**Hand-over: headspace vial, after the visit to the contract laboratory group**

They run gas chromatography on water, food and solvent samples and need a 20 ml headspace vial with a crimp neck. It is filled, capped, heated in a sampler and usually thrown away. We would sell it open, without caps: 5 million a year. It is a cheap product and price wins the order.

**Must fit**
- Sampler trays and oven pockets with 23.5 to 24 mm holes; overall height 75 to 76 mm.
- Crimp 20 neck after ISO 8362-1: flange 20 mm across and 3.6 mm high, neck 16.5 mm at most, bore 12.4 to 12.8 mm.
- Caps 20.1 to 20.4 mm inside and 7.5 mm deep, with a 20 x 3 mm septum. Crimpers press with up to 150 N.
- Pipette tips of 7 mm. The sampler needle reaches 20 mm below the rim and must stay clear of a 15 ml sample.

**Must do**
- Hold at least 20 ml to the brim.
- Take 15 ml, sealed: water at 110 °C, methanol at 80 °C. Their caps vent at 3 to 3.5 bar. Test vials must stand 7 bar.
- Go straight from the bench into a hot oven, up to 180 °C with dry samples; also freezer at −18 °C and open autoclaving at 121 °C.
- Add nothing to the sample, which may be water, ethanol, methanol or DMSO, and let the user see it.
- Show 5, 10 and 15 ml, each within 1 ml.
- Offer 40 x 14 mm to write on, in pencil, lasting through solvent and heat.
- Stand empty on a slope of 1 in 6.
- Weigh 17 g at most, for freight and quick warming.

**Our side**
We have hand and automatic glass lathes, cutting and grinding, lehrs, screen and pad printing, labelling, inspection and clean packing. Suppliers cover tubing, moulded glass, plastic mouldings, rubber and metal closures.

# The design

## What the oven and the crimper do to the vial

1. **Pressure.** Methanol at 80 °C governs. Its vapour gives about 1.8 bar. The trapped air is heated and squeezed from about 7.3 to 6.1 ml, which gives 1.0 × 353/293 × 7.3/6.1 = 1.4 to 1.5 bar. Together that is about 3.3 bar absolute, or 2.3 bar on the gauge. I design for 3 bar sustained, 3.5 bar while the cap vents, and 7 bar in the test.

2. **Crimping.** 150 N presses down on the rim while the cap's skirt is folded under the flange.

3. **Stress limit.** Handled glass is weakened by scratches, so I aim for no more than about 10 MPa of sustained tension.

## A barrel wider than its neck

4. **Wider than the flange.** A tube of the flange's 20 mm would need only a small shoulder. With a 1.2 mm wall it holds at most π × 8.8² × 74.8 = 18.2 ml, so it fails on capacity. The barrel must be wider than the flange.

5. **23 mm outside.** This leaves 0.5 mm in the tightest pocket. With tube at ±0.25 mm and 0.02 mm of print, the worst vial still has 0.23 mm. A 22.5 mm barrel would also hold enough, but it doubles the air gap to the pocket and warms more slowly. The height is 75.5 mm, the middle of the sampler's range.

6. **Brimful volume 22.3 ml.** The 20.6 mm inside diameter gives 0.333 ml per millimetre. A 15 ml sample stands 47 mm above the base, 28.5 mm below the rim, so the needle tip stays 8.5 mm clear of it when cold. Hot methanol swells by about 1.2 ml and rises 3.6 mm, which still leaves about 5 mm.

## Glass, and which glass

7. **Borosilicate glass 3.3.** A clear plastic would be light, but it takes up and gives off volatiles, and few cheap ones stand 180 °C. Soda-lime glass is cheaper, but it releases alkali into water and expands nearly three times as much (9 against 3.3 × 10⁻⁶ per K), which counts when a cold vial enters a hot oven. Neutral borosilicate 5.1 resists water as well and softens sooner in the flame. I choose 3.3 for its lower expansion and accept more flame heat.

8. **Formed from drawn tube, not moulded.** I would allow a 2 mm wall for moulded glass. The straight barrel alone would then weigh π × (11.5² − 9.5²) × 58 × 0.00223 = 17 g, the whole allowance. Tube gives an even, clear wall, and the barrel keeps the tube's own size.

## The base sets the wall

9. **1.2 mm wall.** Hoop stress is low: 0.35 × 10.9/1.2 = 3.2 MPa at 3.5 bar. The base bends and carries more. I treat it as a clamped plate out to where the heel begins, 7 mm from the axis:
   - 1.2 mm at 3 bar: 0.75 × 0.3 × (7/1.2)² = 7.7 MPa.
   - 1.0 mm at 3 bar: 11 MPa, over my limit.
   - A 1.5 mm wall adds about 2.5 g in the straight barrel alone and takes the vial to 17.7 g, over the mass limit.

10. **Broad heel, 4.5 mm outside and 4 mm inside.** With a square corner the plate would span the full 10.3 mm and reach 0.75 × 0.3 × (10.3/1.2)² = 17 MPa. The heel also leads the vial into the pocket. Its glass is about 1.5 mm thick.

11. **A standing ring.** The base is hollowed by 0.5 mm, so the vial stands on a ring 14 mm across at its outer edge and does not rock on its middle. The centre of gravity is about 37 mm up, so it tips at 7/37, or 1 in 5.3. A 6 mm heel would bring the ring in to 5.5 mm radius and tip the vial at 1 in 6.8, which fails.

12. **Room for the melt.** Inside the base I allow a low lens and a ring of glass where the tube closes. The middle is then about 1.5 mm thick.

## A narrow lip for the septum

13. **Raised lip and bevel.** A flat top from the 12.6 mm bore to the 20 mm edge has 189 mm², so 150 N presses the rubber at only 0.8 MPa. I make a rounded lip 16 mm across, with a 25° bevel falling away outside it. If the lip alone carries the load, its 76 mm², roundings included, sees 2.0 MPa on average at the crimper's full force. How much of that stays once the jaws let go and the rubber is hot isn't shown. It must hold in 0.35 MPa, so crimped vials need a hot leak test before release.

14. **Flange and neck.** The flange is 20 x 3.6 mm. A 15.5 mm neck leaves a 2.25 mm ledge for the folded skirt and a 1.45 mm wall. Crimping puts 150/64 = 2.3 MPa of compression in the neck. The underside slopes by 10°, which deepens the flange at its root and lets the forming roller draw out.

15. **Shoulder 9 mm below the rim.** Over a 3 mm septum squeezed by about 0.6 mm, the skirt ends 5.1 mm below the rim. That leaves 3.2 mm for the crimper's jaws above the blend from neck to shoulder. The shoulder slopes at 30° and keeps the 1.2 mm wall.

16. **Plain 12.6 mm bore.** It lets the forming plug out and gives a 7 mm pipette tip 2.8 mm all round. The mouth is rounded by 0.9 mm.

## Writing and fill marks in one coat

17. **Fired enamel, not a label.** Solvent and the autoclave attack a label's glue. A matt white enamel takes pencil. The patch is 45 mm tall and 16 mm round the wall, and lies wholly on the straight barrel.

18. **Three lines through the patch.** They are centred 17, 32 and 47 mm above the base. The 15 mm pitch is 5 ml, and the lowest line allows for the volume lost to heel and base. Each line shows 4.2 mm on either side of the patch, and the rest of the wall stays clear for viewing.

## Making it, 5 million a year

- **Tube:** bought drawn, 23 ± 0.25 mm with a 1.2 ± 0.1 mm wall.
- **Mouth, shoulder and base:** formed in the flame on rotary lathes. This asks for a shape round about one axis, rounded corners and a nearly even wall.
- **Annealing:** in a lehr, to take out the forming stress.
- **Print:** one screen and one colour on the turning barrel, then fired and cooled slowly. The enamel must suit the glass's low expansion.
- **Bought parts:** none in the product. Cap and septum are the user's.

## Order of work

1. Heat the tube end and roll shoulder, neck and flange against the plug.
2. Melt the vial off the tube and form its base.
3. Gauge and anneal.
4. Print, fire and inspect.
5. Pack open and clean.
6. The user fills, caps and crimps.

## Check against the brief

| Target | Verdict |
|---|---|
| 23.5 to 24 mm holes | Met: 23.27 mm at most over the print |
| Height 75 to 76 mm | Met: 75.5 mm, to be held within ±0.5 |
| Crimp 20 neck, caps and septum | Met: flange 20 x 3.6, neck 15.5, bore 12.6 mm; the flange must be held under 20.1 mm for the tightest cap |
| 150 N crimp | To be tested: only 2.3 MPa of compression in the neck, but the shoulder and base also bend |
| 7 mm pipette tip | Met: 2.8 mm all round |
| Needle clear of 15 ml | Met: 8.5 mm cold, about 5 mm over hot methanol, and still about 2 mm with the narrowest tube and the shortest vial |
| 20 ml to the brim | Met: 22.3 ml |
| Sealed water 110 °C, methanol 80 °C | Pressure met by calculation: about 1.9 and 2.3 bar, under the 3 bar at which the caps begin to vent; tightness to be tested |
| 7 bar test | To be tested: about 18 MPa in the base |
| Bench to hot oven, 180 °C dry, −18 °C, autoclave | To be tested |
| Adds nothing, clear | Glass suits all four liquids; blank runs to be tested |
| Marks within 1 ml | To be tested: right for nominal tube; the worst tube is 0.7 ml off at 15 ml, leaving 0.3 ml for print height and base thickness |
| Writing area 40 x 14 mm | Met: 45 x 16 mm; wear to be tested |
| Slope of 1 in 6 | Met: 1 in 5.3, so long as the heel radius is held under 5 mm |
| 17 g | Met: 15.2 g, about 16.6 g if all the glass grows with the heaviest tube |
| 5 million a year, cheap | Not shown and not costed: lathe output and price per vial to be worked out before release |

**Trade-offs I accept**
- The base is the weakest place under pressure, and its inside forms freely in the flame. Its thickness needs gauging.
- The glass has no pressure relief. Any vial heated sealed needs a venting cap, and the pack must say so.
- The lines are 1.5 mm thick, which is 0.5 ml. They guide filling and do not measure.

design.py (build123d, millimetres) builds the pieces and their assembly, and ends with product, the parts list, where each made piece names the folder of its shop programs. Its other words: bodies: what moves as one, the first standing still; order: each copy with the way it comes from, and how far; yearly: how many are made in a year; spec: the ratings, loads, sizes and flows of such a product.

FILE: design.py
from math import pi, radians, tan

from build123d import *


# Barrel: the drawn tube's own size
HEIGHT = 75.5
BARREL_D = 23
WALL = 1.2

# Base: melted shut from the tube, and as thick as its wall at the standing ring
HEEL_R = 4.5
HEEL_INNER_R = 4  # the melt rounds out the inside corner
PUSH_UP = 0.5  # hollow under the base, so that the vial stands on a ring
PUSH_UP_D = 12
PUSH_UP_R = 10  # blend at the edge of the hollow
LENS_D = 4  # low lens of glass inside, where the tube is melted shut
LENS_H = 0.3
RIPPLE_D = 6  # crest of the ring round the lens
RIPPLE_FOOT_D = 11.5  # where the ring runs out into the floor
RIPPLE_H = 0.2
RIPPLE_R = 3  # blends of lens and ring

# Crimp 20 neck (ND20) with the bevelled headspace top
FLANGE_D = 20
FLANGE_H = 3.6
FLANGE_R = 0.5
UNDER_ANGLE = 10  # slope of the face that the cap is folded under
BEVEL_ANGLE = 25
LIP_D = 16
LIP_H = 0.4
LIP_R = 0.6
BORE_D = 12.6
MOUTH_R = 0.9
NECK_D = 15.5
NECK_H = 9  # from the rim to the shoulder
NECK_R = 1.2

# Shoulder
SHOULDER_ANGLE = 30
SHOULDER_R = 3.5

# Fired enamel on the unbroken wall: a writing patch, with fill lines at 5, 10 and 15 ml on both sides
ENAMEL_T = 0.02
MARK_ML = 5
MARK_COUNT = 3
MARK_W = 1.5
MARK_ANGLE = 122  # from end to end, across the patch
PATCH_ANGLE = 80
PATCH_Z = 12
PATCH_H = 45

BARREL_R = BARREL_D / 2
ROOM_R = BARREL_R - WALL
FLOOR_Z = PUSH_UP + WALL
FLANGE_Z = HEIGHT - FLANGE_H
UNDER_Z = FLANGE_Z - (FLANGE_D - NECK_D) / 2 * tan(radians(UNDER_ANGLE))
BEVEL_Z = HEIGHT - LIP_H - (FLANGE_D - LIP_D) / 2 * tan(radians(BEVEL_ANGLE))
NECK_Z = HEIGHT - NECK_H
SLOPE = tan(radians(SHOULDER_ANGLE))
SHOULDER_Z = NECK_Z - (BARREL_D - NECK_D) / 2 * SLOPE
ROOM_Z = SHOULDER_Z - WALL * tan(radians(90 - SHOULDER_ANGLE) / 2)
THROAT_Z = ROOM_Z + (ROOM_R - BORE_D / 2) * SLOPE

HEEL_LOSS = 0.75  # height of barrel that the heel and the push-up take from the room
MARK_PITCH = MARK_ML * 1000 / (pi * ROOM_R**2)
MARK_LEVELS = [WALL + HEEL_LOSS + MARK_PITCH * (i + 1) for i in range(MARK_COUNT)]

# Fields of enamel: (height of the middle, height, angle round the barrel)
ENAMEL = [(PATCH_Z + PATCH_H / 2, PATCH_H, PATCH_ANGLE), *[(z, MARK_W, MARK_ANGLE) for z in MARK_LEVELS]]

# Half section from the base to the mouth: (radius, height) or (radius, height, corner radius)
OUTSIDE = [
    (0, PUSH_UP),
    (LENS_D / 2, PUSH_UP, PUSH_UP_R),
    (PUSH_UP_D / 2, 0, PUSH_UP_R),
    (BARREL_R, 0, HEEL_R),
    (BARREL_R, SHOULDER_Z, SHOULDER_R),
    (NECK_D / 2, NECK_Z, NECK_R),
    (NECK_D / 2, UNDER_Z, NECK_R),
    (FLANGE_D / 2, FLANGE_Z, FLANGE_R),
    (FLANGE_D / 2, BEVEL_Z, FLANGE_R),
    (LIP_D / 2, HEIGHT - LIP_H, LIP_R),
    (LIP_D / 2 - LIP_H, HEIGHT, LIP_R),
]
INSIDE = [
    (0, FLOOR_Z + LENS_H),
    (LENS_D / 6, FLOOR_Z + LENS_H, RIPPLE_R),
    (LENS_D / 2, FLOOR_Z + RIPPLE_H, RIPPLE_R),
    (RIPPLE_D / 2, FLOOR_Z + RIPPLE_H, RIPPLE_R),
    (RIPPLE_FOOT_D / 2, WALL, RIPPLE_R),
    (ROOM_R, WALL, HEEL_INNER_R),
    (ROOM_R, ROOM_Z, SHOULDER_R - WALL),
    (BORE_D / 2, THROAT_Z, NECK_R + WALL),
    (BORE_D / 2, HEIGHT, MOUTH_R),
]


def make_vial():
    corners = OUTSIDE + INSIDE[::-1]
    with BuildPart() as vial:
        with BuildSketch(Plane.XZ) as section:
            Polygon(*[corner[:2] for corner in corners], align=None)
            for r, z, radius in corners[1:-1]:
                fillet(section.vertices().sort_by_distance((r, z, 0))[0], radius)
        revolve(axis=Axis.Z)

        # Writing patch and fill lines, symmetric about the front
        for z, height, angle in ENAMEL:
            with BuildSketch(Plane.XZ.rotated((0, 0, -90 - angle / 2))):
                with Locations((BARREL_R, z)):
                    Rectangle(2 * ENAMEL_T, height)
            revolve(axis=Axis.Z, revolution_arc=angle)
    return vial.part


if __name__ == "__main__":
    vial = make_vial()
    assembly = Compound(children=[
        Location((0, 0, 0)) * vial,  # Vial-1
    ])

GRIP = [0, -BARREL_R, 2 * HEIGHT / 3]
MOUTH = [0, 0, HEIGHT]
PATCH = [0, -BARREL_R - ENAMEL_T, PATCH_Z + PATCH_H / 2]
WORKING_BAR = 3
RELIEF_BAR = 3.5  # the cap has opened by this pressure
CAP = "crimp 20 cap, scored for pressure release, with 3 mm septum"  # sold apart

product = {
    "name": "20 ml headspace crimp vial",
    "yearly": 5000000,
    "pieces": {
        "Vial": {"folder": "vial", "material": "borosilicate glass 3.3", "finish": "clear"},
    },
    "bodies": {"vial": ["Vial-1"]},
    "order": [{"put": ["Vial-1"]}],
    "spec": {
        "size": [BARREL_D, BARREL_D, HEIGHT],
        "grams": 15.2,
        "mates": [["Vial-1", "crimp 20 neck"]],
        "wetted": ["Vial-1"],
        "meets": ["water", "ethanol", "methanol", "DMSO", "autoclave"],
        "range_c": [-20, 200],  # open, or sealed on a dry sample
        # Sealed on up to 15 ml of liquid: vapour and trapped air stay under the working pressure
        "sealed_max_c": {"methanol": 90, "ethanol": 100, "water": 125, "DMSO": 150},
        "bar": WORKING_BAR,
        "relief": {"by": CAP, "opens_bar": [WORKING_BAR, RELIEF_BAR]},  # needed whenever the vial is heated sealed
        "loads": [{"in": "Vial-1", "bar": RELIEF_BAR}, {"on": "Vial-1", "newtons": 150, "way": [0, 0, -1], "at": MOUTH}],
        "acts": [
            {"act": "lift", "mate": "vial tray", "from": 0, "to": 80, "grip": "Vial-1", "at": GRIP,
             "by": ["weight"], "curve": [[0, 0], [1, 0.15], [80, 0.15]], "source": "worked"},
            {"act": "write on the patch", "mate": "pencil", "from": 0, "to": 30, "hold": "Vial-1", "at": PATCH,
             "by": ["lead rubbing on the enamel"], "curve": [[0, 0], [1, 1], [30, 1]], "source": "estimated"},
            {"act": "fill by pipette", "mate": "pipette tip, 7 mm", "from": 0, "to": 40, "hold": "Vial-1", "at": MOUTH,
             "by": ["tip brushing the bore"], "curve": [[0, 0], [2, 0.1], [40, 0.1]], "source": "estimated"},
            {"act": "lay cap on", "mate": CAP, "from": 0, "to": 4.5, "hold": "Vial-1", "at": MOUTH,
             "by": ["skirt sliding over the flange"], "curve": [[0, 0], [4.3, 0.1], [4.5, 1]], "source": "estimated"},
            {"act": "crimp with capping tool", "mate": "hand crimper for crimp 20 caps", "from": 0, "to": 50, "hold": "Vial-1", "at": MOUTH,
             "by": ["septum squeezed on the lip", "skirt folding under the flange"], "curve": [[0, 5], [25, 15], [40, 50], [50, 90]], "source": "estimated"},
            {"act": "twist cap to check the crimp", "mate": CAP, "from": 0, "to": 2, "hold": "Vial-1", "at": MOUTH,
             "by": ["friction of the septum on the lip"], "curve": [[0, 0], [2, 100]], "source": "estimated"},
            {"act": "load into sampler", "mate": "sampler tray, 24 mm hole", "from": 0, "to": 30, "grip": "Vial-1", "at": GRIP,
             "by": ["weight"], "curve": [[0, 0.3], [29, 0.3], [30, 0]], "source": "worked"},
            {"act": "pierce septum", "mate": "needle 23 gauge", "from": 0, "to": 20, "hold": "Vial-1", "at": MOUTH,
             "by": ["3 mm silicone septum of the cap"], "curve": [[0, 0], [2, 5], [4, 1.5], [20, 1.5]], "source": "estimated"},
            {"act": "decap with decapping tool", "mate": "hand decapper for crimp 20 caps", "from": 0, "to": 50, "hold": "Vial-1", "at": MOUTH,
             "by": ["skirt unfolding over the flange"], "curve": [[0, 5], [20, 10], [35, 40], [50, 10]], "source": "estimated"},
            {"act": "pour", "mate": "waste bottle", "from": 0, "to": 120, "grip": "Vial-1", "at": GRIP,
             "by": ["weight"], "curve": [[0, 0], [70, 5], [120, 1.5]], "source": "worked"},
        ],
    },
}
